**Kick-off: 5 inch hub motor wheel for AGV drive modules**

Our customer builds drive modules for a large AGV maker, and its prices are reopened every year. It wants one part number for both sides of the vehicle, and bearings and seals that several makers stock. We need a brushless hub motor wheel: the motor sits inside the wheel, and the vehicle holds the axle still. Plan for 10,000 a year.

**Fits into**
- A fork with two 4 mm steel plates, 76 mm apart inside, each with a 10.1 mm slot. The ends are clamped with M12 x 1.25 nuts. The customer will cut one extra hole in one plate if we need it.
- The axle's centre is 65 mm above the floor, unladen.
- The customer's 24 V servo drive gives 6.4 A rated and 21 A peak (phase amplitude) and a 5 V sensor supply. It reads three Hall signals, encoder channels A and B, and a 10k thermistor. The cable must leave through one fork plate's side, clear of the floor.

**Must do**
- Carry 60 kg on one wheel.
- Give 3 N m continuously in air of 40 C, and 9 N m for a short time. Short-time electrical input is 200 W.
- Travel at 1.5 m/s with 3 N m on the tyre, equally well both ways.
- Pull away at 0.5 m/s2, also on a 5 degree ramp.
- Report travel in steps of 0.2 mm or finer at the floor.
- Weigh no more than 2.3 kg without its cable.

**Environment**
- Indoor factory floors with dust, swarf and wet cleaning: IP54.
- The tyre must not be able to go flat.

Nothing that turns may touch the fork. The choice of processes and suppliers is open.

# The design

## What a loaded ramp asks of the hub

One wheel moves its 60 kg share and about 2 kg of its own. Rolling resistance at 2% is 12 N, or 0.8 N m at a radius of 65 mm. Pulling away at 0.5 m/s2 adds 31 N, which makes 2.8 N m. A 5 degree ramp adds 53 N, which makes 6.3 N m. So 3 N m covers stop-and-go on the level, and the ramp is a short-time load. One turn covers 408 mm, so 1.5 m/s is 220 rpm.

A geared hub could use a much smaller motor. But 0.2 degree of gear play is 0.23 mm at the floor, already more than the step I must resolve, and gears wear. Without gears, a rotor gap of 38 mm radius and 30 mm length carries 9 / (2 pi x 0.038² x 0.03) = 33 kPa at peak and 11 kPa continuously. A closed motor can do that, so I drive the wheel directly, with the magnets outside the winding.

## Torque from 24 volts

I choose 20 poles and 18 teeth, one coil to a tooth. They cog 180 weak times a turn, where 15 teeth would cog 60 times and harder. The magnets are N42H arcs, 2.5 mm thick, with an air gap of 0.5 mm. Each phase has six coils of 24 turns in series. With about 1.03 T of fundamental expected in the gap, the linkage is 144 x 0.945 x 0.64 x 1.03 x 358 mm2 = 0.032 Wb.

- Unloaded speed: 13.9 V / (10 x 0.032) = 43 rad/s, or 410 rpm.
- Rated torque: 1.5 x 10 x 0.032 x 6.4 A = 3.1 N m.
- Peak torque: 10 N m at 21 A by the same sum. The 4.6 mm teeth already carry 0.23 mWb / 135 mm2 = 1.7 T, so I expect saturation to leave about 9.5.

More turns of thinner wire would give more torque per ampere but less speed, and no less copper loss.

A phase is about 12.5 m of 1.0 mm wire, or 0.28 ohm. Rated current loses 1.5 x 6.4² x 0.28 x 1.3 = 22 W in hot copper, which leaves through the axle and across the air into the shell. At 21 A the 0.26 kg of copper warms by about 2 K a second, so a thermistor on a coil's end must make the drive cut back at 95 C.

The core is 84 stamped sheets of 0.35 mm M270-35A. They sit on a turned aluminium carrier, pressed and keyed on the axle. At 9 N m the key takes 0.9 kN on 25 mm2, about 36 MPa. Moulded glass-filled nylon caps and folded polyester liners insulate the core.

## A shell that turns on a fixed axle

A cup-shaped rim with one cover saves a joint and a casting, but it puts one bearing seat at the bottom of a deep bore. I take an open ring between two covers that are alike. That needs no more dies, one of them makes 20,000 covers a year, and the rim is bored from end to end. Each cover's spigot has 0.02 mm of radial play in the rim, small against the 0.5 mm air gap. Six countersunk M4 screws hold each cover. Drive torque goes from magnets to rim to tyre without passing through them.

Rim and covers are die-cast A380. The same rim in steel would add 64 cm3 x 5.1 g = 0.33 kg and break the mass limit. Aluminium can't close the magnets' circuit, so a turned steel ring does. It is pressed in 0.09 mm tight. At 80 C the aluminium has grown away by about 0.05, and 0.04 is left.

The tyre is solid natural rubber, cured on the rim over a 5 mm wide rib. It can't go flat, but a worn tyre takes its rim with it.

The bearings are 6002-2RS. The outer rings turn under the load, so they are pressed into the covers. The inner rings stand still under theirs and slide on. The rear ring stops on a shoulder, and a shim picked at the front leaves 0.02 to 0.07 mm of end float.

The axle is C45. With 600 N on the tyre the front plate takes 311 N, 15 mm outside the bearing's middle: 4.7 N m. The undercut beside it, 14.6 mm across, sees 15 MPa. The nuts load the axle more. At 20 N m a nut pulls about 8.3 kN through the hollow rear thread's 47 mm2, or 180 MPa. Flats of 10 mm reach the shoulders and key both ends in the fork. A stamped washer on the front flats hooks its tab into the extra hole.

## Cable and encoder without a centre line

The 6.5 mm cable enters through a 7 mm bore in the rear end. Its wires come out of a window just inside the rear bearing. Epoxy fills both and grips 29 mm of sheath, which holds 590 N at 1 MPa.

Hall signals alone give 60 edges a turn, or 6.8 mm of travel, so an encoder is needed. The axle occupies the centre, so a ring-shaped code disc of 1,024 lines turns with the rear cover's boss. A reflective chip reads it from a fixed board on a moulded bracket. Four counts a line give 408 / 4,096 = 0.10 mm.

I want the chip's read gap held within 0.2 mm of 1.2. Nine pieces set that gap, and their tolerances could add up to 0.8 mm by my estimate. So both halves are gauged, and a shim of 0.2 to 1.8 mm behind the disc's hub makes up the difference.

Three Hall latches stand in slot mouths between the phase groups. There they switch at the commutation points in both directions, so one wheel serves both sides without an offset. Twelve of the 84 sheets have wider mouths for them.

Against dust and water each side has a 15 x 23 x 3 lip seal outside its bearing and an 86 x 1 O-ring on its spigot. The screws lie outside the O-ring.

## Putting it together against the magnets

The tyre is cured on the rim first; then the steel ring and magnets go in. The core is wound, varnished and pressed on the axle, followed by bracket, board and cable. The cable comes finished, because its inner plugs pass the bore and its outer plugs pass nut, seal and bearing.

Next the read gap is set, and the rear cover is screwed to the rim. The magnets pull the stator in hard, so a press and a guide sleeve on the rear thread bring the halves together. End shim and front cover close the wheel. Opening it later needs the same press, and a new board, bracket or rear bearing means breaking the disc hub's bond and picking the gap shim again.

## Against the memo

- **Fork and height:** met. Shoulders are 76 mm apart and the tyre is 130 mm across. The rear cover runs only 1.0 mm from its plate; in front, the name disc bonded to the cover runs 3.5 mm from its own.
- **60 kg:** met by bearings and axle when running straight, with 334 N on the front bearing from the load, and 343 N when 138 N of peak pull is added. A 6002 bears about 2.8 kN at rest. Normalised C45 yields above 300 MPa, and the rear thread sees about 200 with the nut's twist. Sideways scrubbing in tight turns comes on top; that and the tyre's flattening are to be tested.
- **3 and 9 N m:** 3 N m at 6.4 A is just missed by the warm wheel; 9 N m from a cool winding is to be tested, and from a hot winding it is missed within 200 W. The calculated margin at peak is small, and at 6.4 A there is none: warm magnets leave 3.0 N m, from which seals and iron loss still take some. Before release the coils need more turns than the model's 24, for which the 13.9 V have room. At 20 A the copper alone loses 1.5 x 20² x 0.28 = 168 W cold and about 218 W hot, so within 200 W of input the wheel gives 9 N m only near standstill and with a cool winding. I have to ask the buyer whether 9 N m is also needed from a hot one; if so, the short-time input must rise above 218 W.
- **1.5 m/s at 3 N m:** to be tested. It needs about 9.7 V of the 13.9 V a phase can have, before inductance.
- **Ramp:** 6.3 N m should need about 13.5 A; to be tested. At 1.3 m/s that is 126 W of work and 76 W of cold copper loss, so the 200 W input is used there. A hot winding loses 99 W and uses it up at 1.0 m/s; the buyer must say up to what speed he needs the 0.5 m/s2.
- **40 C air:** to be tested, and the weakest point. I estimate 95 C in the winding and 82 C at the board, whose encoder chip stops at 85. So 3 N m alone brings the winding to its cut-back, and a better heat path or a winding with less loss has to be worked out before release. A ramp straight after long running at 3 N m will meet the cut-back. The drive settings that I send with the wheel must therefore delay it until the vehicle is up the ramp. The model's notes don't have this delay yet. A current of 13.5 A warms the coils by 2 x (13.5 / 21)² = 0.8 K a second while it pulls away, and climbing on at steady speed still takes 0.8 + 53 x 0.065 = 4.2 N m. The board has only 3 K to spare, so the longest safe delay, and with it the longest ramp, has to be tested and then goes into the settings as their limit.
- **Travel steps:** met, 0.10 mm.
- **Cable, signals and tyre:** met. The cable leaves the axle's rear end 65 mm above the floor, and the vehicle has to tie it up from there. It carries the 5 V supply, the three Hall signals, A and B, and a 10k thermistor. The tyre is solid.
- **Mass:** met, about 2.0 kg.
- **IP54:** to be tested. The seals run on plated but unhardened steel. Swarf can wear a groove in it, so whether the lands must be hardened has to be settled first.
- **One part number, stocked bearings and seals:** met. The encoder chip is tied to one maker, and its read window must be confirmed from its data sheet before release.

There is no mechanical brake. With the power off nothing holds the wheel on a ramp, so the vehicle must. It needs a brake that springs close when the power fails, sized to stop it fully laden on the 5 degree ramp and hold it there. The wheel's interface drawing makes this brake a condition of use.

A motor that gives 9 N m from a hot winding within 200 W has still to be worked out, and the model below doesn't have it. Just to stand still at that torque it needs over 8% less resistance or over 4% more torque per ampere at the same resistance, and turning takes more. Torque per ampere also costs speed.

I won't release the wheel before it gives 3 N m warm and clear of the cut-back, the seal lands are settled, the vehicle's builder has taken on the brake, the delay has passed its test on the customer's drive and the buyer has answered about the speed on the ramp and about 9 N m from a hot winding: if he needs it and the input must stay at 200 W, the motor has to change.

design.py (build123d, millimetres) builds the pieces and their assembly, and ends with product, the parts list, where each made piece names the folder of its shop programs. Its other words: bodies: what moves as one, the first standing still; joins: how the copies of a body hold; joints: a tree, each at 0 in the pose drawn; rolls: how it runs on the floor; cables: drawn only; order: each copy with the way it comes from, and how far; show: about six seconds of the product at work; stands: false if it is held, hung or bolted down; along: threaded on before the wire is fixed; part_of: the larger machine; in_place: wound, tied or threaded where it sits; carries: the load of its use; yearly: how many are made in a year; spec: the ratings, loads, sizes and flows of such a product; drives: what moves each axis; tools: tool points with their payload. Part 1 of 2:

FILE: design.py
"""AGV hub servo wheel, 5 inch: a direct-drive brushless outer-rotor motor in a solid tyre, 24 V, on a double-ended axle.

Pieces are drawn about the axle as Z. z = 0 is the middle of the stator stack, +z the front (the side without the cable).
"""
import functools
import math

from build123d import *


# Tyre; heights are from its own middle plane
TYRE_R, TYRE_MID = 65, 3
SHOULDER_R, SHOULDER_H = 61.6, 18.3
WALL_BULGE = (59.3, 19.7)
BEAD_R, BEAD_H, BEAD_RIDGE_W, BEAD_RIDGE_H = 55.5, 20.2, 1, 0.35
SEAM_W, SEAM_H = 0.6, 0.2
SHOULDER_SEAM_AT, SHOULDER_SEAM_TOP = 61.1, 19  # where the mould's side plates meet its tread segments
RING_GROOVE_AT, RING_GROOVE_W, RING_GROOVE_DEPTH = 4.3, 1.5, 1.5
SIPES, SIPE_START = 24, 1.5
SIPE_OUTLINE = [(0.8, 9.6), (-0.8, 6.9), (-10.2, 11.8), (-13.8, 19.5), (-11.4, 19.5), (-7.6, 14)]  # along the tread, across it
SIPE_FLOOR = [(62.9, 6), (62, 13), (60.6, 20)]
SIPE_CORNER, SIPE_DRAFT = 1.3, 5
PIPS, PIP_START, PIP_AT, PIP_D, PIP_H = 12, 15, 54, 1.9, 0.7
WHISKERS, WHISKER_AT, WHISKER_D, WHISKER_TOP = 48, 59.8, 0.9, 20.8  # left by the mould's vents
DIMPLES, DIMPLE_START, DIMPLE_AT, DIMPLE_D, DIMPLE_DEPTH = 6, 30, -1.9, 2.4, 0.4  # in the centre rib

# Rim
RIM_R, RIM_HALF, RIM_DRAFT = 52.5, 19, 1
RIM_BORE_R, RIM_STOP_R, RIM_STOP_Z = 44, 43, -14.3  # the magnet ring's seat and its shoulder
RIM_LAND_R, RIM_LAND_Z, RIM_LEAD = 44.2, 15.8, (0.2, 0.5)  # pilots and seals the covers; the magnet ring passes clear of it
RIM_RIB_W, RIM_RIB_R = 5, 53.5  # keys the tyre
POCKET_AT, POCKET_W, POCKET_SPAN, POCKET_DRAFT, RIM_WEB = 48.3, 4.7, 44, 2.5, 3
SCREWS, SCREW_R, SCREW_START = 6, 47, 30
SCREW_D, SCREW_PITCH, SCREW_L, SCREW_HEAD_D, SCREW_SINK = 4, 0.7, 12, 8.96, 0.1
RIM_THREAD_DEPTH, POCKET_FILLET = 10, 0.8

# Cover, the same on both sides
FLANGE_R, FLANGE_T, FLANGE_EDGE = 52, 3.5, 0.3
FLANGE_Z = RIM_HALF + FLANGE_T
HAT_ROOT_R, HAT_TOP_R, HAT_H, HAT_EDGE, HAT_ROOT_EDGE = 41.6, 38.6, 12, 2.5, 0.8
HAT_Z = FLANGE_Z + HAT_H
PAD_R, PAD_H = 22, 1
PAD_Z = HAT_Z + PAD_H
COVER_WALL, COVER_FILLET, COVER_HOLE_R, COVER_SCREW_HOLE = 2.5, 1.5, 8, 4.5
CEILING_Z = HAT_Z - COVER_WALL
SPIGOT_R, SPIGOT_L, SPIGOT_LEAD = RIM_LAND_R - 0.02, 3, 0.3
SPIGOT_Z = RIM_HALF - SPIGOT_L
ORING_BORE, ORING_CORD, ORING_Z, ORING_GROOVE_W, ORING_GROOVE_R = 86, 1, 17.7, 1.3, 43.4  # O-ring 86 x 1
BOSS_R, BOSS_FOOT_R, BOSS_STEP_Z, LEAD = 18.5, 19.6, 30.6, 0.5
RIB_W, RIB_H, RIB_DRAFT = 2.4, 1.2, 8
DISC_T, DISC_HOLE_R = 0.5, 8.5

# Bearings 6002-2RS and shaft seals 15 x 23 x 3
BEARING_BORE, BEARING_OD, BEARING_W, BEARING_Z = 15, 32, 9, 22
INNER_RING_OD, OUTER_RING_ID = 20.4, 21
BEARING_SEAT_R = (BEARING_OD - 0.02) / 2  # N7
BEARING_TOP = BEARING_Z + BEARING_W
BEARING_RELIEF_R, BEARING_RELIEF_H = 13.5, 0.5
SEAL_OD, SEAL_W = 23, 3
SEAL_Z = BEARING_TOP + BEARING_RELIEF_H
SHIM_OD, SHIM_T, END_FLOAT = 20, 0.5, 0.05  # the shim is picked from 0.2 to 1 in steps of 0.05, so that 0.02 to 0.07 of float is left

# Magnet ring and magnets
RING_R = RIM_BORE_R + 0.045  # 0.09 tight: 7 kN press it in cold, and 0.04 is left at 80 C
RING_BORE_R, RING_LIP_R, RING_REBATE_R, RING_FRONT, RING_REAR, PRESS_LEAD = 41, 40.2, 42.8, 15.5, -RIM_LAND_Z, (0.3, 1)
POLES, MAGNET_T, MAGNET_W, MAGNET_EDGE, GLUE = 20, 2.5, 12, 0.3, 0.02  # edge to edge with glue between them, so that they space each other
MAGNET_UNDER = 0.05  # the width is drawn at its upper limit and may be this much less, so that the last magnet always goes in

# Stator
TEETH, STATOR_R, STATOR_BORE_R, STACK_HALF = 18, 38, 15, 15
SHEET_T, SHEETS = 0.35, 84  # stacked to 30 +-0.2, a sheet more or less; the stack lies against the rear flange and varies toward the free front
SHEET_PITCH = 2 * STACK_HALF / SHEETS  # with the varnish; 98% is steel
TOOTH_PITCH = 360 / TEETH
TOOTH_START = TOOTH_PITCH / 2
TOOTH_W, TIP_UNDER, SLOT_MOUTH, SLOT_CORNER, SLOT_ROOT_AT = 4.6, 36.4, 2.6, 0.5, 21.2
SLOT_ROOT_R = SLOT_ROOT_AT * math.sin(math.radians(TOOTH_START)) - TOOTH_W / 2
TAB_ANGLE, TAB_W, TAB_R = 270, 3.9, 13.7
PEG_AT, PEG_HOLE_D, PEG_D, PEG_L, PEG_ANGLES = 18.5, 2, 1.8, 1.5, (30, 150, 270)
FIRST_COIL, GROUP_ANGLE = 170, 3 * TOOTH_PITCH  # three coils side by side belong to one phase
HALL_SHEETS, HALL_MOUTH = 12, 4.2
# The latches stand in slots between two groups, 240 electrical degrees apart: they switch where the line-to-line EMF passes zero, in both directions
HALL_ANGLE = FIRST_COIL - TOOTH_START + 3 * GROUP_ANGLE
HALL_ANGLES = [(HALL_ANGLE + k * GROUP_ANGLE) % 360 for k in (-1, 0, 1)]
LINER_T, LINER_PROUD, LINER_MOUTH, WEDGE_W, WEDGE_T = 0.2, 0.5, 4.4, 6.4, 0.35
LINER_HALF = STACK_HALF + LINER_PROUD
LIP_BEND_AT = Vector(TIP_UNDER - SLOT_CORNER, -TOOTH_W / 2 - SLOT_CORNER).rotate(Axis.Z, TOOTH_START)  # centre of a slot's upper corner
WEDGE_AT = LIP_BEND_AT.X + SLOT_CORNER - LINER_T - WEDGE_T
CAP_RING_IN, CAP_RING_OUT, CAP_RING_H = 17.2, 19.8, 1.2
GUARD_W, GUARD_T, GUARD_H, GUARD_DRAFT = 8, 1.2, 6, 1
# The coils fill 42% of a slot, and lie 0.4 or more from their neighbours
WIRE_D, ENAMEL, WIRE_PITCH, LAYER_PITCH, LAYER_TURNS, LAST_TURN_AT = 1, 0.03, 1.08, 0.93, (13, 8, 3), 35.2
INNER_LAYER = TOOTH_W / 2 + LINER_T + ENAMEL + WIRE_D / 2
CROSSING_LIFTS, LEAD_BEND = (0, 0.8, 1.1, 2.1, 2.1), 1.4  # at the front: in the first layer, up to the second, in it, up to the third, in it
START_LEAD_R, START_LEAD_Z, END_LEAD_R, END_LEAD_Z, END_LEAD_TURN_Z = 19, -16.8, 20.6, -18.3, -19.8

# Carrier and key
CARRIER_HALF, CARRIER_FLANGE_R, CARRIER_BORE_R = 17, 17, 9
CARRIER_R = STATOR_BORE_R - 0.03
CARRIER_SLOT_W, CARRIER_SLOT_R = 4, 13.5
NOTCH_W, NOTCH_Z = 16, -11  # lets the wires out of the axle's window
KEY_W, KEY_L, KEY_Z, KEY_SEAT_DEPTH, KEYWAY_TO = 6, 16, 3, 3.5, 11.8  # DIN 6885 A 6 x 6 x 16
FOOT_SCREW_D, FOOT_SCREW_PITCH, FOOT_SCREW_L, FOOT_SCREW_AT, FOOT_SCREW_ANGLE = 2.5, 0.45, 6, 12.3, 13
FOOT_THREAD_DEPTH, FOOT_DRILL_DEPTH, FOOT_PEG_HOLE_D, FOOT_PEG_HOLE_DEPTH = 5.5, 7, 2.05, 2.5

# Axle: M12 x 1.25 at both ends; the threads run out, so that the flats of 10 reach the shoulders and bear in fork slots of 10.1
THREAD_D, THREAD_PITCH, FLATS, RUN_OUT, END_CHAMFER, SHOULDER_EDGE = 12, 1.25, 10, 1.5, 0.9, 0.3
FRONT_END, FRONT_SHOULDER, REAR_SHOULDER, REAR_END = 57.5, 39.5, -36.5, -52.5
JOURNAL_R = (BEARING_BORE - 0.01) / 2  # g6: the inner rings stand still under their load and slide on
SEAL_LAND_R = JOURNAL_R - 0.04  # h11, fine-turned and plated; the bare, ground journals lie wholly inside the seals
UNDERCUT_W, UNDERCUT_R = 1.5, 7.3  # at both bearing shoulders
SEAT_R, SEAT_PILOT_R, SEAT_START = CARRIER_BORE_R + 0.02, CARRIER_BORE_R - 0.05, -9  # the rear shoulder's face is 17.3 across, for the 6002's 17
COLLAR_R, COLLAR_TOP = 10, BEARING_Z - SHIM_T - END_FLOAT
CENTRE_D, CENTRE_DEPTH, CENTRE_MOUTH = 2.5, 5, 3.6
DRIVER_MARKS, MARK_FROM, MARK_TO, MARK_DEPTH, MARK_START = 6, 2.6, 4.3, 0.2, 30
CABLE_BORE_D, CABLE_BORE_END, WINDOW_W, WINDOW_L, WINDOW_Z = 7, -13, 8, 10, -15.5  # the plugs of the signal leads pass bore and window
SLEEVE_SEAT_D, SLEEVE_SEAT_L = 7.8, 4

# Nuts and washers. The fork's plates lie on the shoulders, the front one in place of the plain washer, so each nut keeps 12 of thread.
FORK_T = 4
WASHER_ID, WASHER_OD, WASHER_T = 13, 24, 2.5  # ISO 7089
LOCK_R, LOCK_T, LOCK_PLAY, LOCK_TAB_W, LOCK_TAB_R, LOCK_TAB_DROP, LOCK_BEND_R = 12.5, 2, 0.2, 8, 16.5, 5.1, 1
NUT_AF, NUT_H, NUT_FLANGE_R, NUT_FLANGE_T, NUT_CONE_H, NUT_MOUTH_R = 21, 12, 14, 1.8, 1.6, 6.8

# Sensors, their board and its bracket, all on the cable's side
BRACKET_SPAN, BRACKET_T, FOOT_IN, RISER_IN, NECK_Z, NECK_OUT, PLATE_Z, PLATE_OUT = 76, 1.5, 9.8, 15.2, 2.5, 19.4, 3.6, 26.2  # 1.5 above the coil ends
POST_AT, POST_ANGLE, POST_D, POST_TOP, POST_HOLE_D, BRACKET_DRAFT = 23.5, 30, 4.6, 7, 1.45, 1.5
FOOT_HOLE_D, FOOT_PEG_D, FOOT_PEG_L, FOOT_PEG_ANGLE = 2.8, 1.9, 1.5, 32  # a peg at each end of the foot places and clocks the bracket
BOARD_T, BOARD_Z, BOARD_IN, BOARD_OUT, BOARD_SPAN, BOARD_CORNER, BOARD_HOLE_D = 1.2, CARRIER_HALF + POST_TOP, 20, 36, 132, 1.5, 2
BOARD_TOP = BOARD_Z + BOARD_T
BOARD_SCREW_D, BOARD_SCREW_PITCH, BOARD_SCREW_L = 1.8, 0.8, 4.5
HALL_BODY, HALL_AT, HALL_LEG, HALL_LEG_PITCH, HALL_PAD_AT, HALL_CRANK_Z = (1.5, 4.1, 3), 37, 0.4, 1.27, 34.4, 22.4
LEG_HOLE_D, LEG_PROUD = 0.75, 0.8
COIL_ENDS = [LINER_HALF + INNER_LAYER + k * LAYER_PITCH + WIRE_D / 2 + GLUE for k in range(len(LAYER_TURNS))]  # how high each layer stands
NTC_D, NTC_AT, NTC_LEG, NTC_PITCH = 2, 33, 0.4, 1.5
SOCKET_DEPTH, SOCKET_H, SOCKET_WALL, PLUG_H, PLUG_L, PLUG_PROUD, PLUG_GRIP = 4.25, 2.95, 0.4, 2.8, 5, 2, 0.04  # JST SH, pitch 1
SIGNAL_SOCKET, ENCODER_SOCKET = (31, -34, 5), (31, 34, 4)  # radius, angle on the board, ways
ENCODER_LINES, ENCODER_LPI, CHIP_BODY, CHIP_GAP = 1024, 180, (5.1, 4, 1.6), 1.2  # the gap shim sets the read gap, which then stays within +-0.2
TRACK_R = round(ENCODER_LINES * 25.4 / ENCODER_LPI / math.tau, 1)
CODE_IN, CODE_OUT, CODE_T, CODE_Z = 20, 26, 0.2, BOARD_TOP + CHIP_BODY[2] + CHIP_GAP
GAP_SHIM_BORE, GAP_SHIM_OD, GAP_SHIM_T = 2 * BOSS_R, 47, 1  # DIN 988 rings behind the disc hub, made up to 0.2 to 1.8 in steps of 0.05
HUB_Z, HUB_BACK_Z, HUB_LEAD = CODE_Z - 0.7, BOSS_STEP_Z - GAP_SHIM_T, 0.3

# Cable
CABLE_D, TAIL_D, PHASE_D, SIGNAL_D = 6.5, 4, 1.7, 1.6
SHEATH_END = WINDOW_Z - WINDOW_L / 2 + 1  # the sheath covers the window's edge, and the wires bend clear of the steel
PHASE_OFFSETS, SIGNAL_OFFSETS = (-1.75, 0, 1.75), (-0.9, 0.9)
PHASE_ROW, SIGNAL_ROW = 0.6, -1.2  # where the two rows of wires leave the sheath
POTTING_TOP = 5.8  # both rows have made a quarter turn where they leave the potting
SPLICE_W, SPLICE_H, SPLICE_L, SPLICE_ANGLE, SPLICE_RADII = 3, 2.6, 7, 130, (24.8, 29.2, 33.2)  # one on each layer of a coil
SPLICE_HEIGHTS = [-z - SPLICE_H / 2 for z in COIL_ENDS]
SLEEVE_D, SLEEVE_COLLAR_D, SLEEVE_COLLAR_L, SLEEVE_TAIL_L = 8.1, 9.6, 2, 5  # squeezed by a fifth between cable and seat
POWER_PLUG_D, POWER_PLUG_L, SIGNAL_PLUG = 10, 26, (8, 9, 4.2)  # one after the other, they pass the nut's core of 10.6, the seal and the bearing
POWER_PLUG_AT, SIGNAL_PLUG_AT = (-46, 42), (-56, 54)

ON_FLOOR = (Align.CENTER, Align.CENTER, Align.MIN)
HANGING = (Align.CENTER, Align.CENTER, Align.MAX)
DRILL_POINT = 0.3  # height of a 118 degree point, in diameters


def tan(degrees):
    return math.tan(math.radians(degrees))


def polar(r, angle):
    return r * math.cos(math.radians(angle)), r * math.sin(math.radians(angle))


def mirrored(points):
    """The lower half of a profile (r, z) from its upper half."""
    return [(r, -z) for r, z in reversed(points)]


def section(points, fillets=()):
    """A profile (r, z) for a revolve; fillets are (corner, radius)."""
    with BuildSketch(Plane.XZ) as profile:
        Polygon(*points, align=None)
        for corner, radius in fillets:
            fillet(profile.vertices().sort_by_distance((*corner, 0))[0], radius)
    return profile.sketch


def turned(points, fillets=()):
    profile = section(points, fillets)
    with BuildPart() as body:
        revolve(profile, Axis.Z)
    return body.part


def blind_hole(d, depth, thread_d=None, thread_depth=0):
    """A drilled hole from z = 0 downward, with its point, and its thread at the major diameter."""
    mouth = [(thread_d / 2, 0), (thread_d / 2, -thread_depth), (d / 2, -thread_depth)] if thread_d else [(d / 2, 0)]
    return turned([(0, 0), *mouth, (d / 2, -depth), (0, -depth - DRILL_POINT * d)])


FLIP = Rot(180, 0, 0)
SCREW_ANGLES = [SCREW_START + k * 360 / SCREWS for k in range(SCREWS)]
TOOTH_ANGLES = [TOOTH_START + k * TOOTH_PITCH for k in range(TEETH)]


# The turning link

def rim_outside():
    """The rim's cast outside, from its front face to the middle plane."""
    rib_foot = RIM_RIB_W / 2 + 0.5
    return [(RIM_R, RIM_HALF), (RIM_R + (RIM_HALF - rib_foot) * tan(RIM_DRAFT), rib_foot), (RIM_RIB_R, RIM_RIB_W / 2)]


def tyre_blank():
    """The tyre's body of revolution, with its two ring grooves, beads and the mould's seams."""
    crown_r = TYRE_R - SEAM_H
    seat = [(r, z - TYRE_MID) for r, z in rim_outside() + mirrored(rim_outside())]
    with BuildPart() as blank:
        with BuildSketch(Plane.XZ.shift_origin((0, 0, TYRE_MID))):
            with BuildLine():
                ThreePointArc((SHOULDER_R, -SHOULDER_H), (crown_r, 0), (SHOULDER_R, SHOULDER_H))
                for side in (1, -1):
                    ridge_out = (BEAD_R + BEAD_RIDGE_W, side * BEAD_H)
                    ThreePointArc((SHOULDER_R, side * SHOULDER_H), (WALL_BULGE[0], side * WALL_BULGE[1]), ridge_out)
                    ThreePointArc(ridge_out, (BEAD_R + BEAD_RIDGE_W / 2, side * (BEAD_H + BEAD_RIDGE_H)), (BEAD_R, side * BEAD_H))
                Polyline((BEAD_R, BEAD_H), (RIM_R, BEAD_H), *seat[:-1], (RIM_R, -BEAD_H), (BEAD_R, -BEAD_H))
            make_face()
            with Locations((crown_r, 0)):
                Rectangle(2 * SEAM_H, SEAM_W)
            with Locations((SHOULDER_SEAM_AT, 0)):
                Rectangle(SEAM_W, 2 * SHOULDER_SEAM_TOP)
            with Locations((crown_r, RING_GROOVE_AT), (crown_r, -RING_GROOVE_AT)):
                SlotOverall(2 * RING_GROOVE_DEPTH + 0.4, RING_GROOVE_W, mode=Mode.SUBTRACT)
        revolve(axis=Axis.Z)
    return blank.part


def sipe():
    """What one bent groove of the front shoulder takes out; it grows shallower toward the side wall."""
    with BuildPart() as groove:
        with BuildSketch(Plane.YZ.offset(TYRE_R)) as outline:
            Polygon(*SIPE_OUTLINE, align=None)
            fillet(outline.vertices().filter_by(lambda v: v.Y < SHOULDER_H), SIPE_CORNER)
        extrude(amount=TYRE_R - WHISKER_AT + 0.3, dir=(-1, 0, 0), taper=SIPE_DRAFT)
        with BuildSketch(Plane.XZ):
            with BuildLine():
                ThreePointArc(*SIPE_FLOOR)
                Polyline(SIPE_FLOOR[-1], (0, SIPE_FLOOR[-1][1]), (0, SIPE_FLOOR[0][1]), SIPE_FLOOR[0])
            make_face()
        revolve(axis=Axis.Z, mode=Mode.SUBTRACT)
    return groove.part


@functools.cache
def make_tyre():
    blank, front = tyre_blank(), sipe()
    rear = mirror(front, Plane.XY)
    with BuildPart() as tyre:
        add(blank)
        with Locations((0, 0, TYRE_MID)), PolarLocations(0, SIPES, SIPE_START):
            add([front, rear], mode=Mode.SUBTRACT)
        with Locations((0, 0, TYRE_MID + DIMPLE_AT)), PolarLocations(TYRE_R - SEAM_H - DIMPLE_DEPTH, DIMPLES, DIMPLE_START), Locations(Rot(Y=90)):
            Cylinder(DIMPLE_D / 2, 2 * DIMPLE_DEPTH, align=ON_FLOOR, mode=Mode.SUBTRACT)
        with Locations(Pos(Z=TYRE_MID), Pos(Z=TYRE_MID) * FLIP):
            with Locations((0, 0, BEAD_H)), PolarLocations(PIP_AT, PIPS, PIP_START):
                Cone(PIP_D / 2, PIP_D / 2 - 0.3, PIP_H, align=ON_FLOOR)
            with Locations((0, 0, WHISKER_TOP)), PolarLocations(WHISKER_AT, WHISKERS, 180 / WHISKERS):
                Cylinder(WHISKER_D / 2, WHISKER_TOP - SHOULDER_H, align=HANGING)
    return tyre.part


def rim_pockets(face_z=RIM_HALF):
    """The cored pockets between the screw bosses on the front side, open at face_z."""
    width = POCKET_W + 2 * (face_z - RIM_HALF) * tan(POCKET_DRAFT)
    with BuildPart() as pocket:
        with BuildSketch(Plane.XY.offset(face_z)):
            with BuildLine(mode=Mode.PRIVATE):
                middle = CenterArc((0, 0), POCKET_AT, -POCKET_SPAN / 2, POCKET_SPAN)
            SlotArc(middle, width)
        extrude(amount=face_z - RIM_WEB / 2, dir=(0, 0, -1), taper=POCKET_DRAFT)
        fillet(pocket.edges().group_by(Axis.Z)[0], POCKET_FILLET)
    return [Rot(Z=a + 180 / SCREWS) * pocket.part for a in SCREW_ANGLES]


def rim_bore():
    """From the front face to the rear: a cover's land, the magnet ring's seat and its shoulder, the other cover's land."""
    lead_r, lead_l = RIM_LEAD
    land = [(RIM_LAND_R + lead_r, RIM_HALF), (RIM_LAND_R, RIM_HALF - lead_l), (RIM_LAND_R, RIM_LAND_Z)]
    return [*land, (RIM_BORE_R, RIM_LAND_Z - lead_l), (RIM_BORE_R, RIM_STOP_Z), (RIM_STOP_R, RIM_STOP_Z), (RIM_STOP_R, -RIM_LAND_Z), *mirrored(land)]


@functools.cache
def make_rim():
    ring, pockets = turned(rim_outside() + mirrored(rim_outside()) + rim_bore()[::-1]), rim_pockets()
    with BuildPart() as rim:
        add(ring)
        with Locations(Pos(), FLIP):
            add(pockets, mode=Mode.SUBTRACT)
            with Locations((0, 0, RIM_HALF)), PolarLocations(SCREW_R, SCREWS, SCREW_START):
                CounterBoreHole((SCREW_D - SCREW_PITCH) / 2, SCREW_D / 2, RIM_THREAD_DEPTH, RIM_HALF)
    return rim.part


def ring_outside():
    """From the magnet ring's rear end: the rebate that stops on the rim's shoulder, and the lead-in."""
    lead_r, lead_l = PRESS_LEAD
    return [(RING_REBATE_R, RING_REAR), (RING_REBATE_R, RIM_STOP_Z), (RING_R - lead_r, RIM_STOP_Z), (RING_R, RIM_STOP_Z + lead_l)]


def ring_bore():
    """From the magnet ring's front end: the magnets' seat, and the lip that they stand on."""
    return [(RING_BORE_R + LEAD, RING_FRONT), (RING_BORE_R, RING_FRONT - LEAD), (RING_BORE_R, -STACK_HALF), (RING_LIP_R, -STACK_HALF)]


@functools.cache
def make_magnet_ring():
    """The magnets' back iron."""
    return turned([*ring_outside(), (RING_R, RING_FRONT), *ring_bore(), (RING_LIP_R, RING_REAR)])


@functools.cache
def make_magnet():
    with BuildPart() as magnet:
        with BuildSketch():
            Circle(RING_BORE_R - GLUE)
            Circle(RING_BORE_R - MAGNET_T, mode=Mode.SUBTRACT)
            Rectangle(RING_R, MAGNET_W, align=(Align.MIN, Align.CENTER), mode=Mode.INTERSECT)
        extrude(amount=STACK_HALF, both=True)
        chamfer(magnet.edges().filter_by(GeomType.CIRCLE), MAGNET_EDGE)
    return magnet.part


def hat_inside(z):
    """Radius of the hat's inner cone at height z."""
    return HAT_ROOT_R - COVER_WALL - (z - FLANGE_Z) * (HAT_ROOT_R - HAT_TOP_R) / HAT_H


def cover_outside():
    """The cover's show side from the hat's root to the centre pad, and its fillets."""
    points = [(HAT_ROOT_R, FLANGE_Z), (HAT_TOP_R, HAT_Z), (PAD_R + 0.1, HAT_Z), (PAD_R, PAD_Z)]
    return points, [(points[0], HAT_ROOT_EDGE), (points[1], HAT_EDGE)]


def cover_inside():
    """The cast inside from the foot of the bearing boss to the hat's wall, and its fillets."""
    points = [(BOSS_FOOT_R, BOSS_STEP_Z), (BOSS_FOOT_R + 0.2, CEILING_Z), (hat_inside(CEILING_Z), CEILING_Z)]
    return points, [(points[1], 1), (points[2], COVER_FILLET)]


def cover_ribs():
    """Low ribs from the bearing boss to the hat's wall, one toward each screw."""
    with BuildPart() as rib:
        with BuildSketch(Plane.YZ.offset(BOSS_FOOT_R - 0.5)):
            with Locations((0, CEILING_Z - RIB_H)):
                Trapezoid(RIB_W, RIB_H + 0.5, 90 - RIB_DRAFT, rotation=180, align=(Align.CENTER, Align.MAX))
        extrude(amount=hat_inside(CEILING_Z) + 1 - BOSS_FOOT_R + 0.5)
    return [Rot(Z=a) * rib.part for a in SCREW_ANGLES]


def cover_bore():
    """The stepped bore from the centre hole to the end of the boss: seal seat, relief, bearing seat."""
    return [(COVER_HOLE_R, PAD_Z), (COVER_HOLE_R, SEAL_Z + SEAL_W), (SEAL_OD / 2, SEAL_Z + SEAL_W), (SEAL_OD / 2, SEAL_Z + SPIGOT_LEAD),
            (SEAL_OD / 2 + SPIGOT_LEAD, SEAL_Z), (BEARING_RELIEF_R, SEAL_Z), (BEARING_RELIEF_R, BEARING_TOP), (BEARING_SEAT_R, BEARING_TOP),
            (BEARING_SEAT_R, BEARING_Z + LEAD), (BEARING_SEAT_R + LEAD, BEARING_Z)]


@functools.cache
def make_cover():
    (outside, outer_fillets), (inside, inner_fillets), ribs = cover_outside(), cover_inside(), cover_ribs()
    low, high = ORING_Z - ORING_GROOVE_W / 2, ORING_Z + ORING_GROOVE_W / 2
    boss = [(BOSS_R - HUB_LEAD, BEARING_Z), (BOSS_R, BEARING_Z + HUB_LEAD), (BOSS_R, BOSS_STEP_Z)]
    spigot = [(hat_inside(SPIGOT_Z), SPIGOT_Z), (SPIGOT_R - SPIGOT_LEAD, SPIGOT_Z), (SPIGOT_R, SPIGOT_Z + SPIGOT_LEAD), (SPIGOT_R, low),
              (ORING_GROOVE_R, low), (ORING_GROOVE_R, high), (SPIGOT_R, high), (SPIGOT_R, RIM_HALF)]
    flange = [(FLANGE_R - FLANGE_EDGE, RIM_HALF), (FLANGE_R, RIM_HALF + FLANGE_EDGE), (FLANGE_R, FLANGE_Z - FLANGE_EDGE), (FLANGE_R - FLANGE_EDGE, FLANGE_Z)]
    profile = section(cover_bore() + boss + inside + spigot + flange + outside, outer_fillets + inner_fillets)
    with BuildPart() as cover:
        revolve(profile, Axis.Z)
        add(ribs)
        with Locations((0, 0, FLANGE_Z)), PolarLocations(SCREW_R, SCREWS, SCREW_START):
            CounterSinkHole(COVER_SCREW_HOLE / 2, SCREW_HEAD_D / 2 + SCREW_SINK, FLANGE_T + 0.2, 90)
    return cover.part


@functools.cache
def make_centre_disc():
    """The bright name plate on the front cover's pad."""
    with BuildPart() as disc:
        with BuildSketch():
            Circle(PAD_R)
            Circle(DISC_HOLE_R, mode=Mode.SUBTRACT)
        extrude(amount=DISC_T)
    return disc.part


@functools.cache
def make_disc_hub():
    """Carries the code disc on the rear cover's bearing boss; it stops on the gap shim, which lies on the boss's step."""
    bore, pilot, face = BOSS_R + GLUE, CODE_IN - GLUE, CODE_Z + CODE_T
    return turned([(bore, HUB_Z), (pilot - HUB_LEAD, HUB_Z), (pilot, HUB_Z + HUB_LEAD), (pilot, face), (CODE_OUT, face),
                   (CODE_OUT, HUB_BACK_Z), (bore + HUB_LEAD, HUB_BACK_Z), (bore, HUB_BACK_Z - HUB_LEAD)])


# The fixed link

def axle_end(end, shoulder):
    """One end of the axle, as distances from the middle: thread, lead-in for seal and bearing, and the seal's land."""
    thread, (lead_r, lead_l) = THREAD_D / 2, PRESS_LEAD
    return [(thread - END_CHAMFER, end), (thread, end - END_CHAMFER), (thread, shoulder), (SEAL_LAND_R - lead_r, shoulder), (SEAL_LAND_R, shoulder - lead_l), (SEAL_LAND_R, SEAL_Z)]


def axle_outline():
    """The turned outside from the rear end to the front end."""
    journal = lambda stop: [(JOURNAL_R, BEARING_TOP), (JOURNAL_R, stop + UNDERCUT_W), (UNDERCUT_R, stop + UNDERCUT_W), (UNDERCUT_R, stop)]
    rear = [(r, -z) for r, z in axle_end(-REAR_END, -REAR_SHOULDER) + journal(BEARING_Z)]
    middle = [(SEAT_PILOT_R - SHOULDER_EDGE, -BEARING_Z), (SEAT_PILOT_R, SHOULDER_EDGE - BEARING_Z), (SEAT_PILOT_R, SEAT_START - LEAD),
              (SEAT_R, SEAT_START), (SEAT_R, CARRIER_HALF), (COLLAR_R, CARRIER_HALF), (COLLAR_R, COLLAR_TOP)]
    return rear + middle + (axle_end(FRONT_END, FRONT_SHOULDER) + journal(COLLAR_TOP))[::-1]


def window():
    """The outline of the wires' window, which opens the cable bore toward +y."""
    with BuildSketch(Plane.ZX) as outline:
        with Locations((WINDOW_Z, 0)):
            SlotOverall(WINDOW_L, WINDOW_W)
    return outline.sketch


def cable_bore():
    """The drilled bore, from its point to the cable sleeve's seat."""
    seat_floor = REAR_END + SLEEVE_SEAT_L
    return [(0, CABLE_BORE_END + DRILL_POINT * CABLE_BORE_D), (CABLE_BORE_D / 2, CABLE_BORE_END),
            (CABLE_BORE_D / 2, seat_floor + DRILL_POINT * (SLEEVE_SEAT_D - CABLE_BORE_D)), (SLEEVE_SEAT_D / 2, seat_floor)]


@functools.cache
def make_axle():
    cone = (CENTRE_MOUTH - CENTRE_D) / 2 / tan(30)
    centre = [(CENTRE_MOUTH / 2, FRONT_END), (CENTRE_D / 2, FRONT_END - cone), (CENTRE_D / 2, FRONT_END - CENTRE_DEPTH),
              (0, FRONT_END - CENTRE_DEPTH - DRILL_POINT * CENTRE_D)]
    profile, opening = section([*axle_outline(), *centre, *cable_bore(), (SLEEVE_SEAT_D / 2, REAR_END)]), window()
    with BuildPart() as axle:
        revolve(profile, Axis.Z)
        with Locations((0, 0, FRONT_SHOULDER), Pos(Z=REAR_SHOULDER) * FLIP), PolarLocations(FLATS / 2, 2):
            Box(THREAD_D, THREAD_D, FRONT_END - FRONT_SHOULDER, align=(Align.MIN, Align.CENTER, Align.MIN), mode=Mode.SUBTRACT)
        with BuildSketch(Plane.ZX.offset(CARRIER_BORE_R - KEY_SEAT_DEPTH)):
            with Locations((KEY_Z, 0)):
                SlotOverall(KEY_L, KEY_W)
        extrude(amount=KEY_W, mode=Mode.SUBTRACT)
        extrude(opening, COLLAR_R, mode=Mode.SUBTRACT)
        with Locations((0, 0, FRONT_END)), PolarLocations((MARK_FROM + MARK_TO) / 2, DRIVER_MARKS, MARK_START):
            Box(MARK_TO - MARK_FROM, MARK_DEPTH * math.sqrt(2), MARK_DEPTH * math.sqrt(2), rotation=(45, 0, 0), mode=Mode.SUBTRACT)
    return axle.part


BRACKET_SEAT = Rot(Z=HALL_ANGLE) * FLIP * Pos(Z=CARRIER_HALF)  # on the carrier's rear end; its z points away from the stack
FOOT_SCREWS = [polar(FOOT_SCREW_AT, side * FOOT_SCREW_ANGLE) for side in (-1, 1)]
FOOT_PEGS = [polar(FOOT_SCREW_AT, side * FOOT_PEG_ANGLE) for side in (-1, 1)]
POSTS = [polar(POST_AT, side * POST_ANGLE) for side in (-1, 1)]


@functools.cache
def make_carrier():
    """The stator's hub: the stack lies against its flange, and its rear end carries the sensor bracket."""
    profile = section([(CARRIER_BORE_R, -CARRIER_HALF), (CARRIER_FLANGE_R - HUB_LEAD, -CARRIER_HALF), (CARRIER_FLANGE_R, HUB_LEAD - CARRIER_HALF),
                       (CARRIER_FLANGE_R, -STACK_HALF), (CARRIER_R, -STACK_HALF), (CARRIER_R, CARRIER_HALF - LEAD), (CARRIER_R - LEAD, CARRIER_HALF),
                       (CARRIER_BORE_R + LEAD, CARRIER_HALF), (CARRIER_BORE_R, CARRIER_HALF - LEAD)])
    tapped = blind_hole(FOOT_SCREW_D - FOOT_SCREW_PITCH, FOOT_DRILL_DEPTH, FOOT_SCREW_D, FOOT_THREAD_DEPTH)
    peg_hole = blind_hole(FOOT_PEG_HOLE_D, FOOT_PEG_HOLE_DEPTH)
    with BuildPart() as carrier:
        revolve(profile, Axis.Z)
        with BuildSketch():
            Rectangle(KEY_W, KEYWAY_TO, align=(Align.CENTER, Align.MIN))
            with PolarLocations(CARRIER_SLOT_R, 1, TAB_ANGLE):
                Rectangle(CARRIER_FLANGE_R, CARRIER_SLOT_W, align=(Align.MIN, Align.CENTER))
        extrude(amount=CARRIER_HALF, both=True, mode=Mode.SUBTRACT)
        with Locations((0, 0, NOTCH_Z)):
            Box(NOTCH_W, 2 * CARRIER_FLANGE_R, CARRIER_HALF, align=(Align.CENTER, Align.MIN, Align.MAX), mode=Mode.SUBTRACT)
        with Locations(BRACKET_SEAT):
            with Locations(*FOOT_SCREWS):
                add(tapped, mode=Mode.SUBTRACT)
            with Locations(*FOOT_PEGS):
                add(peg_hole, mode=Mode.SUBTRACT)
    return carrier.part


def slot_room(inset=0.0):
    """The room between two teeth, about +X, less an inset all round."""
    flank, corner = TOOTH_W / 2 + inset, SLOT_CORNER - inset
    from_tooth = lambda along: Vector(along, -flank).rotate(Axis.Z, TOOTH_START)
    root, top = from_tooth(SLOT_ROOT_AT * math.cos(math.radians(TOOTH_START))), from_tooth(TIP_UNDER - inset)
    apex = (TIP_UNDER - inset) / math.cos(math.radians(TOOTH_START))
    with BuildSketch() as room:
        with BuildLine():
            Polyline((root.X, root.Y), (top.X, top.Y), (apex, 0), (top.X, -top.Y), (root.X, -root.Y))
            ThreePointArc((root.X, -root.Y), (SLOT_ROOT_AT - SLOT_ROOT_R + inset, 0), (root.X, root.Y))
        make_face()
        fillet(room.vertices().filter_by(lambda v: abs(v.X - top.X) < 1e-6), corner)
    return room.sketch


@functools.cache
def lamination_outline(hall):
    """One sheet of the core; with hall, three slot mouths are wide enough for the Hall latches."""
    room = slot_room()
    with BuildSketch() as sheet:
        Circle(STATOR_R)
        Circle(STATOR_BORE_R, mode=Mode.SUBTRACT)
        with PolarLocations((TAB_R + STATOR_BORE_R + 1) / 2, 1, TAB_ANGLE):
            RectangleRounded(STATOR_BORE_R + 1 - TAB_R, TAB_W, SLOT_CORNER)
        with PolarLocations(0, TEETH):
            add(room, mode=Mode.SUBTRACT)
        with PolarLocations(STATOR_R, TEETH):
            Rectangle(2 * TOOTH_W, SLOT_MOUTH, mode=Mode.SUBTRACT)
        if hall:
            with Locations([Rot(Z=a) * Pos(STATOR_R, 0) for a in HALL_ANGLES]):
                Rectangle(2 * (STATOR_R - TIP_UNDER + 1), HALL_MOUTH, mode=Mode.SUBTRACT)
        with Locations([polar(PEG_AT, a) for a in PEG_ANGLES]):
            Circle(PEG_HOLE_D / 2, mode=Mode.SUBTRACT)
    return sheet.sketch


def lamination(hall):
    outline = lamination_outline(hall)
    with BuildPart() as sheet:
        extrude(outline, SHEET_T, dir=(0, 0, 1))
    return sheet.part


@functools.cache
def make_lamination():
    return lamination(False)


@functools.cache
def make_hall_lamination():
    return lamination(True)


@functools.cache
def make_slot_liner():
    """Polyester film, proud of the stack at both ends. Its lips turn in under the tooth tips, and the wedge overlaps them."""
    outer, inner = slot_room(), slot_room(LINER_T)
    lip_top = LIP_BEND_AT.X + SLOT_CORNER
    with BuildPart() as liner:
        with BuildSketch():
            add(outer)
            Rectangle(lip_top, 2 * SLOT_ROOT_AT, align=(Align.MIN, Align.CENTER), mode=Mode.INTERSECT)
            add(inner & Rectangle(lip_top - LINER_T, 2 * SLOT_ROOT_AT, align=(Align.MIN, Align.CENTER), mode=Mode.PRIVATE), mode=Mode.SUBTRACT)
            with Locations((lip_top, 0)):
                Rectangle(4 * LINER_T, LINER_MOUTH, mode=Mode.SUBTRACT)
        extrude(amount=LINER_HALF, both=True)
    return liner.part


@functools.cache
def make_slot_wedge():
    """A strip of film that shuts a slot's mouth over the coils."""
    with BuildPart() as wedge:
        with BuildSketch():
            RectangleRounded(2 * LINER_HALF, WEDGE_W, SLOT_CORNER)
        extrude(amount=WEDGE_T)
    return wedge.part


@functools.cache
def make_end_insulator():
    """Lies on an end of the stack, between the liners' ends: a half-round saddle on each tooth for the wire, and a guard at its tip."""
    saddle_from, foot = CAP_RING_OUT - 0.2, LINER_PROUD + LINER_T
    with BuildPart() as saddle:
        with BuildSketch(Plane.YZ.offset(saddle_from)):
            SlotCenterToCenter(2 * foot, TOOTH_W, rotation=90)
            split(bisect_by=Plane.ZX)
        extrude(amount=TIP_UNDER + GUARD_T / 2 - saddle_from)
    with BuildPart() as insulator:
        with BuildSketch():
            Circle(CAP_RING_OUT)
            Circle(CAP_RING_IN, mode=Mode.SUBTRACT)
        extrude(amount=CAP_RING_H)
        with PolarLocations(0, TEETH, TOOTH_START):
            add(saddle.part)
        with BuildSketch():
            with PolarLocations(TIP_UNDER + GUARD_T / 2, TEETH, TOOTH_START):
                Rectangle(GUARD_T, GUARD_W)
        extrude(amount=GUARD_H, taper=GUARD_DRAFT)
        with Locations([polar(PEG_AT, a) for a in PEG_ANGLES]):
            Cone(PEG_D / 2 - 0.1, PEG_D / 2, PEG_L, align=HANGING)
    return insulator.part


def coil_places():
    """Where the wire passes through the slots, in the order of winding, with its layer: out along the tooth, back, and out again, each layer nested in the last."""
    places = []
    for layer, turns in enumerate(LAYER_TURNS):
        inward = [LAST_TURN_AT - (k + layer / 2) * WIRE_PITCH for k in range(turns + (layer == 0))]
        places += [(Vector(along, side * (INNER_LAYER + layer * LAYER_PITCH)), layer) for along in (inward if layer % 2 else inward[::-1]) for side in (-1, 1)]
    return places[1:-1]


def lead_tip(end):
    """The tip of a coil's first or last lead, for a tooth along +X."""
    if end:
        return Vector(*polar(END_LEAD_R, -TOOTH_START), END_LEAD_Z)
    return coil_places()[0][0].normalized() * START_LEAD_R + Vector(0, 0, START_LEAD_Z)


@functools.cache
def coil_path():
    """The wire's centre line: straight through the slots and half round over the saddles. It steps on and crosses at the front; both leads are at the rear."""
    places, layers = zip(*coil_places())
    up = lambda z: Vector(0, 0, z)
    ends = [up(-LINER_HALF if k % 2 else LINER_HALF + CROSSING_LIFTS[a + b]) for k, (a, b) in enumerate(zip(layers, layers[1:]))]
    with BuildLine() as path:
        FilletPolyline(lead_tip(False), places[0] + up(START_LEAD_Z), places[0] + ends[0], radius=LEAD_BEND)
        for k, (a, b, end) in enumerate(zip(places, places[1:], ends)):
            ThreePointArc(a + end, (a + b) / 2 + end + end.normalized() * (b - a).length / 2, b + end)
            if k + 1 < len(ends):
                Line(b + end, b + ends[k + 1])
        FilletPolyline(places[-1] + ends[-1], places[-1] + up(END_LEAD_TURN_Z), lead_tip(True), radius=LEAD_BEND)
    return path.wire()


@functools.cache
def make_coil():
    path = coil_path()
    with BuildPart() as coil:
        with BuildSketch(Plane(path @ 0, z_dir=path % 0)):
            Circle(WIRE_D / 2)
        sweep(path=path)
    return coil.part


def bracket_underside():
    """The bracket's underside from its foot outward, and the fillets: a neck passes under the bearing boss, and the plate stands above the coils."""
    riser_out = RISER_IN + BRACKET_T
    points = [(riser_out - NECK_Z * tan(BRACKET_DRAFT), 0), (riser_out, NECK_Z), (NECK_OUT, NECK_Z), (NECK_OUT + PLATE_Z - NECK_Z, PLATE_Z)]
    return points, [(points[1], 0.4)]


@functools.cache
def make_sensor_bracket():
    """Stands on the carrier's rear end and reaches out over the coils."""
    (under, fillets), plate_top, mitre = bracket_underside(), PLATE_Z + BRACKET_T, BRACKET_T * tan(22.5)
    crank = [(r - mitre, z + BRACKET_T) for r, z in (under[3], under[2])]
    bend = (RISER_IN + NECK_Z * tan(BRACKET_DRAFT), NECK_Z + BRACKET_T)
    points = [(FOOT_IN, 0), *under, (PLATE_OUT, PLATE_Z), (PLATE_OUT, plate_top), *crank, bend, (RISER_IN, BRACKET_T), (FOOT_IN, BRACKET_T)]
    profile = section(points, [*fillets, (bend, 1)]).rotate(Axis.Z, -BRACKET_SPAN / 2)
    post_h = POST_TOP - plate_top
    with BuildPart() as bracket:
        revolve(profile, Axis.Z, BRACKET_SPAN)
        with Locations([(*p, plate_top) for p in POSTS]):
            Cone(POST_D / 2 + post_h * tan(BRACKET_DRAFT), POST_D / 2, post_h, align=ON_FLOOR)
        with Locations(*FOOT_PEGS):
            Cone(FOOT_PEG_D / 2 - 0.1, FOOT_PEG_D / 2, FOOT_PEG_L, align=HANGING)
        with Locations(*POSTS):
            Hole(POST_HOLE_D / 2)
        with Locations(*FOOT_SCREWS):
            Hole(FOOT_HOLE_D / 2)
    return bracket.part


@functools.cache
def board_outline():
    with BuildSketch() as outline:
        Circle(BOARD_OUT)
        Circle(BOARD_IN, mode=Mode.SUBTRACT)
        Polygon((0, 0), *[polar(2 * BOARD_OUT, a) for a in (-BOARD_SPAN / 2, 0, BOARD_SPAN / 2)], align=None, mode=Mode.INTERSECT)
        fillet(outline.vertices().filter_by(lambda v: abs(v.Y) > 1), BOARD_CORNER)
    return outline.sketch


HALL_ON_BOARD = [k * GROUP_ANGLE for k in (-1, 0, 1)]
NTC_ON_BOARD = TOOTH_START


@functools.cache
def make_hall_board():
    """Carries the latches and the thermistor toward the coils, and the encoder chip and both sockets toward the cover."""
    legs = [Rot(Z=a) * Pos(HALL_PAD_AT, k * HALL_LEG_PITCH) for a in HALL_ON_BOARD for k in (-1, 0, 1)]
    legs += [Rot(Z=NTC_ON_BOARD) * Pos(NTC_AT + side * NTC_PITCH / 2, 0) for side in (-1, 1)]
    outline = board_outline()
    with BuildPart() as plate:
        extrude(outline, BOARD_T, dir=(0, 0, 1))
        with Locations(*POSTS):
            Hole(BOARD_HOLE_D / 2)
        with Locations(legs):
            Hole(LEG_HOLE_D / 2)
    return plate.part

@functools.cache
def make_tab_washer():
    """Keys on the axle's flats. It lies on the shoulder until the fork goes between them; its tab then hooks into a hole of the fork."""
    outer = LOCK_BEND_R + LOCK_T
    bend_x, foot = LOCK_TAB_R - outer, LOCK_T - LOCK_TAB_DROP
    with BuildPart() as washer:
        with BuildSketch() as plate:
            Circle(LOCK_R)
            Rectangle(bend_x, LOCK_TAB_W, align=(Align.MIN, Align.CENTER))
        extrude(amount=LOCK_T)
        with BuildSketch(Plane.XZ) as tab:
            Polygon((bend_x, 0), (LOCK_TAB_R - LOCK_T, 0), (LOCK_TAB_R - LOCK_T, foot), (LOCK_TAB_R, foot), (LOCK_TAB_R, LOCK_T), (bend_x, LOCK_T), align=None)
        extrude(amount=LOCK_TAB_W / 2, both=True)
        across = washer.edges().filter_by(Axis.Y)
        fillet(across.sort_by_distance((LOCK_TAB_R, 0, LOCK_T))[0], outer)
        fillet(washer.edges().filter_by(Axis.Y).sort_by_distance((LOCK_TAB_R - LOCK_T, 0, 0))[0], LOCK_BEND_R)
        with BuildSketch():
            Circle((THREAD_D + LOCK_PLAY) / 2)
            Rectangle(2 * THREAD_D, FLATS + LOCK_PLAY, mode=Mode.INTERSECT)
        extrude(amount=LOCK_T, mode=Mode.SUBTRACT)
    return washer.part


# Bought pieces

def ring(bore, outside, height):
    return turned([(bore / 2, 0), (outside / 2, 0), (outside / 2, height), (bore / 2, height)])


@functools.cache
def make_inner_ring():
    return ring(BEARING_BORE, INNER_RING_OD, BEARING_W)


@functools.cache
def make_outer_ring():
    r, edge = BEARING_OD / 2, 0.3
    return turned([(OUTER_RING_ID / 2, 0), (r - edge, 0), (r, edge), (r, BEARING_W - edge), (r - edge, BEARING_W), (OUTER_RING_ID / 2, BEARING_W)])


@functools.cache
def make_shaft_seal():
    """Its lip points outward, against dust and spray, and its cup is packed with grease. It is drawn as fitted"""
    r, shaft, wall = SEAL_OD / 2 + 0.02, SEAL_LAND_R - 0.02, 1
    return turned([(shaft + wall, 0), (r, 0), (r, SEAL_W), (r - wall, SEAL_W), (r - wall, wall), (shaft + 1.6, wall),
                   (shaft + 0.7, SEAL_W - 0.4), (shaft, SEAL_W - 0.4), (shaft, SEAL_W - 1)])


@functools.cache
def make_o_ring():
    """Stretched 1% into its groove, and squeezed by a fifth."""
    with BuildPart() as o_ring:
        Torus((ORING_GROOVE_R + RIM_LAND_R) / 2, ORING_CORD / 2)
    return o_ring.part


@functools.cache
def make_shim():
    return ring(BEARING_BORE + 0.1, SHIM_OD, SHIM_T)


@functools.cache
def make_gap_shim():
    return ring(GAP_SHIM_BORE + 0.2, GAP_SHIM_OD, GAP_SHIM_T)


@functools.cache
def make_key():
    with BuildPart() as key:
        with BuildSketch():
            SlotOverall(KEY_L, KEY_W)
        extrude(amount=KEY_W)
    return key.part


@functools.cache
def make_code_disc():
    return ring(2 * CODE_IN, 2 * CODE_OUT, CODE_T)


@functools.cache
def make_washer():
    return ring(WASHER_ID, WASHER_OD, WASHER_T)


@functools.cache
def make_flange_nut():
    corner_r, flat_r, bore = NUT_AF / math.sqrt(3), NUT_AF / 2, THREAD_D / 2
    crown = turned([(0, 0), (corner_r + 1, 0), (corner_r + 1, NUT_H - (corner_r + 1 - flat_r) * tan(30)), (flat_r, NUT_H), (0, NUT_H)])
    flange_edge = [(NUT_FLANGE_R, 0), (NUT_FLANGE_R, NUT_FLANGE_T)]
    flange = turned([(0, 0), *flange_edge, (flat_r - 0.5, NUT_FLANGE_T + NUT_CONE_H), (0, NUT_FLANGE_T + NUT_CONE_H)], [(p, 0.5) for p in flange_edge])
    mouth = NUT_MOUTH_R - bore
    hole = turned([(0, 0), (NUT_MOUTH_R, 0), (bore, mouth), (bore, NUT_H - mouth), (NUT_MOUTH_R, NUT_H), (0, NUT_H)])
    with BuildPart() as nut:
        with BuildSketch():
            RegularPolygon(corner_r, 6)
        extrude(amount=NUT_H)
        add(crown, mode=Mode.INTERSECT)
        add(flange)
        add(hole, mode=Mode.SUBTRACT)
    return nut.part


@functools.cache
def make_cover_screw():
    r, head_r, socket_af, socket_depth = SCREW_D / 2, SCREW_HEAD_D / 2, 2.5, 1.8
    profile = section([(0, 0), (head_r, 0), (r, r - head_r), (r, 0.4 - SCREW_L), (r - 0.4, -SCREW_L), (0, -SCREW_L)])
    with BuildPart() as screw:
        revolve(profile, Axis.Z)
        with BuildSketch():
            RegularPolygon(socket_af / 2, 6, major_radius=False)
        extrude(amount=-socket_depth, mode=Mode.SUBTRACT)
    return screw.part


def pan_screw(d, length, head_d, head_h, tip_d, tip_l):
    rim = (head_d / 2, head_h)
    profile = section([(0, head_h), rim, (head_d / 2, 0), (d / 2, 0), (d / 2, tip_l - length), (tip_d / 2, -length), (0, -length)], [(rim, head_h / 2)])
    with BuildPart() as screw:
        revolve(profile, Axis.Z)
        with BuildSketch(Plane.XY.offset(head_h)):
            with PolarLocations(0, 2, angular_range=180):
                Rectangle(d, d / 5)
        extrude(amount=-head_h / 2, mode=Mode.SUBTRACT)
    return screw.part


@functools.cache
def make_bracket_screw():
    return pan_screw(FOOT_SCREW_D, FOOT_SCREW_L, 5, 2.1, 1.9, 0.3)


@functools.cache
def make_board_screw():
    return pan_screw(BOARD_SCREW_D, BOARD_SCREW_L, 3.6, 1.5, 1.3, 0.2)


@functools.cache
def make_hall_latch():
    """A flat TO-92 in a slot mouth, its legs cranked inward to the board; z = 0 is the board's underside."""
    body_top, crank, tip, half = STACK_HALF - 0.5 - BOARD_Z, HALL_CRANK_Z - BOARD_Z, BOARD_T + LEG_PROUD, HALL_LEG / 2
    with BuildPart() as latch:
        with Locations((HALL_AT, 0, body_top)):
            Box(*HALL_BODY, align=HANGING)
        with BuildSketch([Plane.XZ.offset(k * HALL_LEG_PITCH) for k in (-1, 0, 1)]):
            Polygon((HALL_AT + half, body_top), (HALL_AT + half, crank + half), (HALL_PAD_AT + half, crank + half), (HALL_PAD_AT + half, tip),
                    (HALL_PAD_AT - half, tip), (HALL_PAD_AT - half, crank - half), (HALL_AT - half, crank - half), (HALL_AT - half, body_top), align=None)
        extrude(amount=half, both=True)
    return latch.part


@functools.cache
def make_thermistor():
    """A bead that lies on a coil's end, hanging from the board; z = 0 is the board's underside."""
    bead_z = COIL_ENDS[-1] + NTC_D / 2 - BOARD_Z
    with BuildPart() as bead:
        with BuildSketch(Plane.XY.offset(bead_z)):
            SlotCenterToCenter(NTC_PITCH, NTC_D)
        extrude(amount=NTC_D / 2, both=True)
        fillet(bead.edges().filter_by(Plane.XY), NTC_D / 3)
        with Locations((0, 0, bead_z)), GridLocations(NTC_PITCH, 0, 2, 1):
            Cylinder(NTC_LEG / 2, BOARD_T + LEG_PROUD - bead_z, align=ON_FLOOR)
    return bead.part


def socket(ways):
    """Side entry; the mouth is at y = 0 and looks toward +y."""
    with BuildPart() as housing:
        Box(ways + 2, SOCKET_DEPTH, SOCKET_H, align=(Align.CENTER, Align.MAX, Align.MIN))
        with Locations((0, 0, SOCKET_WALL)):
            Box(ways + 1, PLUG_L - PLUG_PROUD, SOCKET_H - 2 * SOCKET_WALL, align=(Align.CENTER, Align.MAX, Align.MIN), mode=Mode.SUBTRACT)
    return housing.part


def plug(ways):
    with BuildPart() as housing:
        with Locations((0, 0, SOCKET_H / 2)):
            Box(ways + 1, PLUG_PROUD, PLUG_H, align=(Align.CENTER, Align.MIN, Align.CENTER))
            Box(ways + 1 + PLUG_GRIP, PLUG_L - PLUG_PROUD, SOCKET_H - 2 * SOCKET_WALL, align=(Align.CENTER, Align.MAX, Align.CENTER))
    return housing.part


def socket_place(which):
    """A socket on the board, with its mouth looking round the arc toward the nearer end."""
    r, angle, _ = which
    return Rot(Z=angle) * Pos(r, 0, BOARD_T) * Rot(Z=0 if angle > 0 else 180) * Pos(Y=SOCKET_DEPTH / 2)


@functools.cache
def make_signal_socket():
    return socket(SIGNAL_SOCKET[2])


@functools.cache
def make_signal_lead_plug():
    return plug(SIGNAL_SOCKET[2])


@functools.cache
def make_encoder_socket():
    return socket(ENCODER_SOCKET[2])


@functools.cache
def make_encoder_lead_plug():
    return plug(ENCODER_SOCKET[2])


@functools.cache
def make_encoder_chip():
    with BuildPart() as chip:
        Box(*CHIP_BODY, align=ON_FLOOR)
    return chip.part


@functools.cache
def make_splice():
    with BuildPart() as splice:
        Box(SPLICE_W, SPLICE_H, SPLICE_L)
        fillet(splice.edges(), 0.5)
    return splice.part


@functools.cache
def make_wire_seal():
    """Epoxy that fills the window and the bore down to the sleeve. It seals the wires and anchors the cable."""
    bore, opening = cable_bore(), window()
    profile = section([*bore, (CABLE_D / 2, bore[-1][1]), (CABLE_D / 2, SHEATH_END), (0, SHEATH_END)])
    with BuildPart() as seal:
        revolve(profile, Axis.Z)
        extrude(opening, POTTING_TOP)
        with Locations((0, 0, SHEATH_END)):
            Cylinder(CABLE_D / 2, WINDOW_L, align=HANGING, mode=Mode.SUBTRACT)
        for offsets, d, row in ((PHASE_OFFSETS, PHASE_D, PHASE_ROW), (SIGNAL_OFFSETS, SIGNAL_D, SIGNAL_ROW)):
            with BuildSketch(Plane.XY.offset(SHEATH_END)):
                with Locations((0, row)):
                    SlotCenterToCenter(2 * offsets[-1], d + 2 * GLUE)
            revolve(axis=Axis((0, POTTING_TOP, SHEATH_END), (-1, 0, 0)), revolution_arc=90, mode=Mode.SUBTRACT)
    return seal.part


@functools.cache
def make_cable_sleeve():
    """Shuts the axle's end round the cable and eases its bend; the nut passes over it."""
    bore, seat, collar = CABLE_D / 2, SLEEVE_D / 2, SLEEVE_COLLAR_D / 2
    return turned([(bore, SLEEVE_SEAT_L), (seat, SLEEVE_SEAT_L), (seat, 0), (collar, 0), (collar, -SLEEVE_COLLAR_L),
                   (seat, -SLEEVE_COLLAR_L - SLEEVE_TAIL_L), (bore, -SLEEVE_COLLAR_L - SLEEVE_TAIL_L)])


@functools.cache
def make_power_plug():
    """Moulded on; the wires enter at z = 0, and the nose has three sockets and a keyway."""
    r, nose_r, nose_l, boot_l, pin_d, pins_at = POWER_PLUG_D / 2, 4.2, 7, 7, 2, 2.2
    nose_z = POWER_PLUG_L - nose_l
    profile = section([(0, 0), (TAIL_D / 2 + 0.6, 0), (r, boot_l), (r, nose_z), (nose_r, nose_z), (nose_r, POWER_PLUG_L), (0, POWER_PLUG_L)])
    with BuildPart() as housing:
        revolve(profile, Axis.Z)
        with BuildSketch(Plane.XY.offset(POWER_PLUG_L)):
            with PolarLocations(pins_at, 3):
                Circle(pin_d / 2)
            with Locations((-nose_r, 0)):
                Rectangle(pin_d, pin_d / 2)
        extrude(amount=-nose_l, mode=Mode.SUBTRACT)
    return housing.part


@functools.cache
def make_drive_signal_plug():
    """Lies on z = 0; the wires enter at y = 0, and the latch on top keys it."""
    (width, length, height), pitch, latch = SIGNAL_PLUG, 1.25, 0.8
    with BuildPart() as housing:
        Box(width, length, height - latch, align=(Align.CENTER, Align.MIN, Align.MIN))
        Box(width / 3, 0.7 * length, height, align=(Align.CENTER, Align.MIN, Align.MIN))
        with BuildSketch(Plane.ZX.offset(length)):
            with Locations(((height - latch) / 2, 0)), GridLocations(pitch, pitch, 2, 5):
                Rectangle(pitch / 2, pitch / 2)
        extrude(amount=-length / 3, mode=Mode.SUBTRACT)
    return housing.part


# The wheel stands on its tread with the axle along x.
WHEEL = Location(Plane.YZ.shift_origin((0, 0, TYRE_R)))
SIDES = [WHEEL, WHEEL * FLIP]  # front, rear
BRACKET = WHEEL * BRACKET_SEAT
HALL_BOARD = BRACKET * Pos(Z=POST_TOP)
SIGNAL_MOUTH, ENCODER_MOUTH = [HALL_BOARD * socket_place(which) for which in (SIGNAL_SOCKET, ENCODER_SOCKET)]
SPLICES = [WHEEL * Rot(Z=SPLICE_ANGLE) * Pos(r, 0, z) * Rot(X=-90) for r, z in zip(SPLICE_RADII, SPLICE_HEIGHTS)]
SHEET_PLACES = [WHEEL * Pos(Z=k * SHEET_PITCH - STACK_HALF) for k in range(SHEETS)]
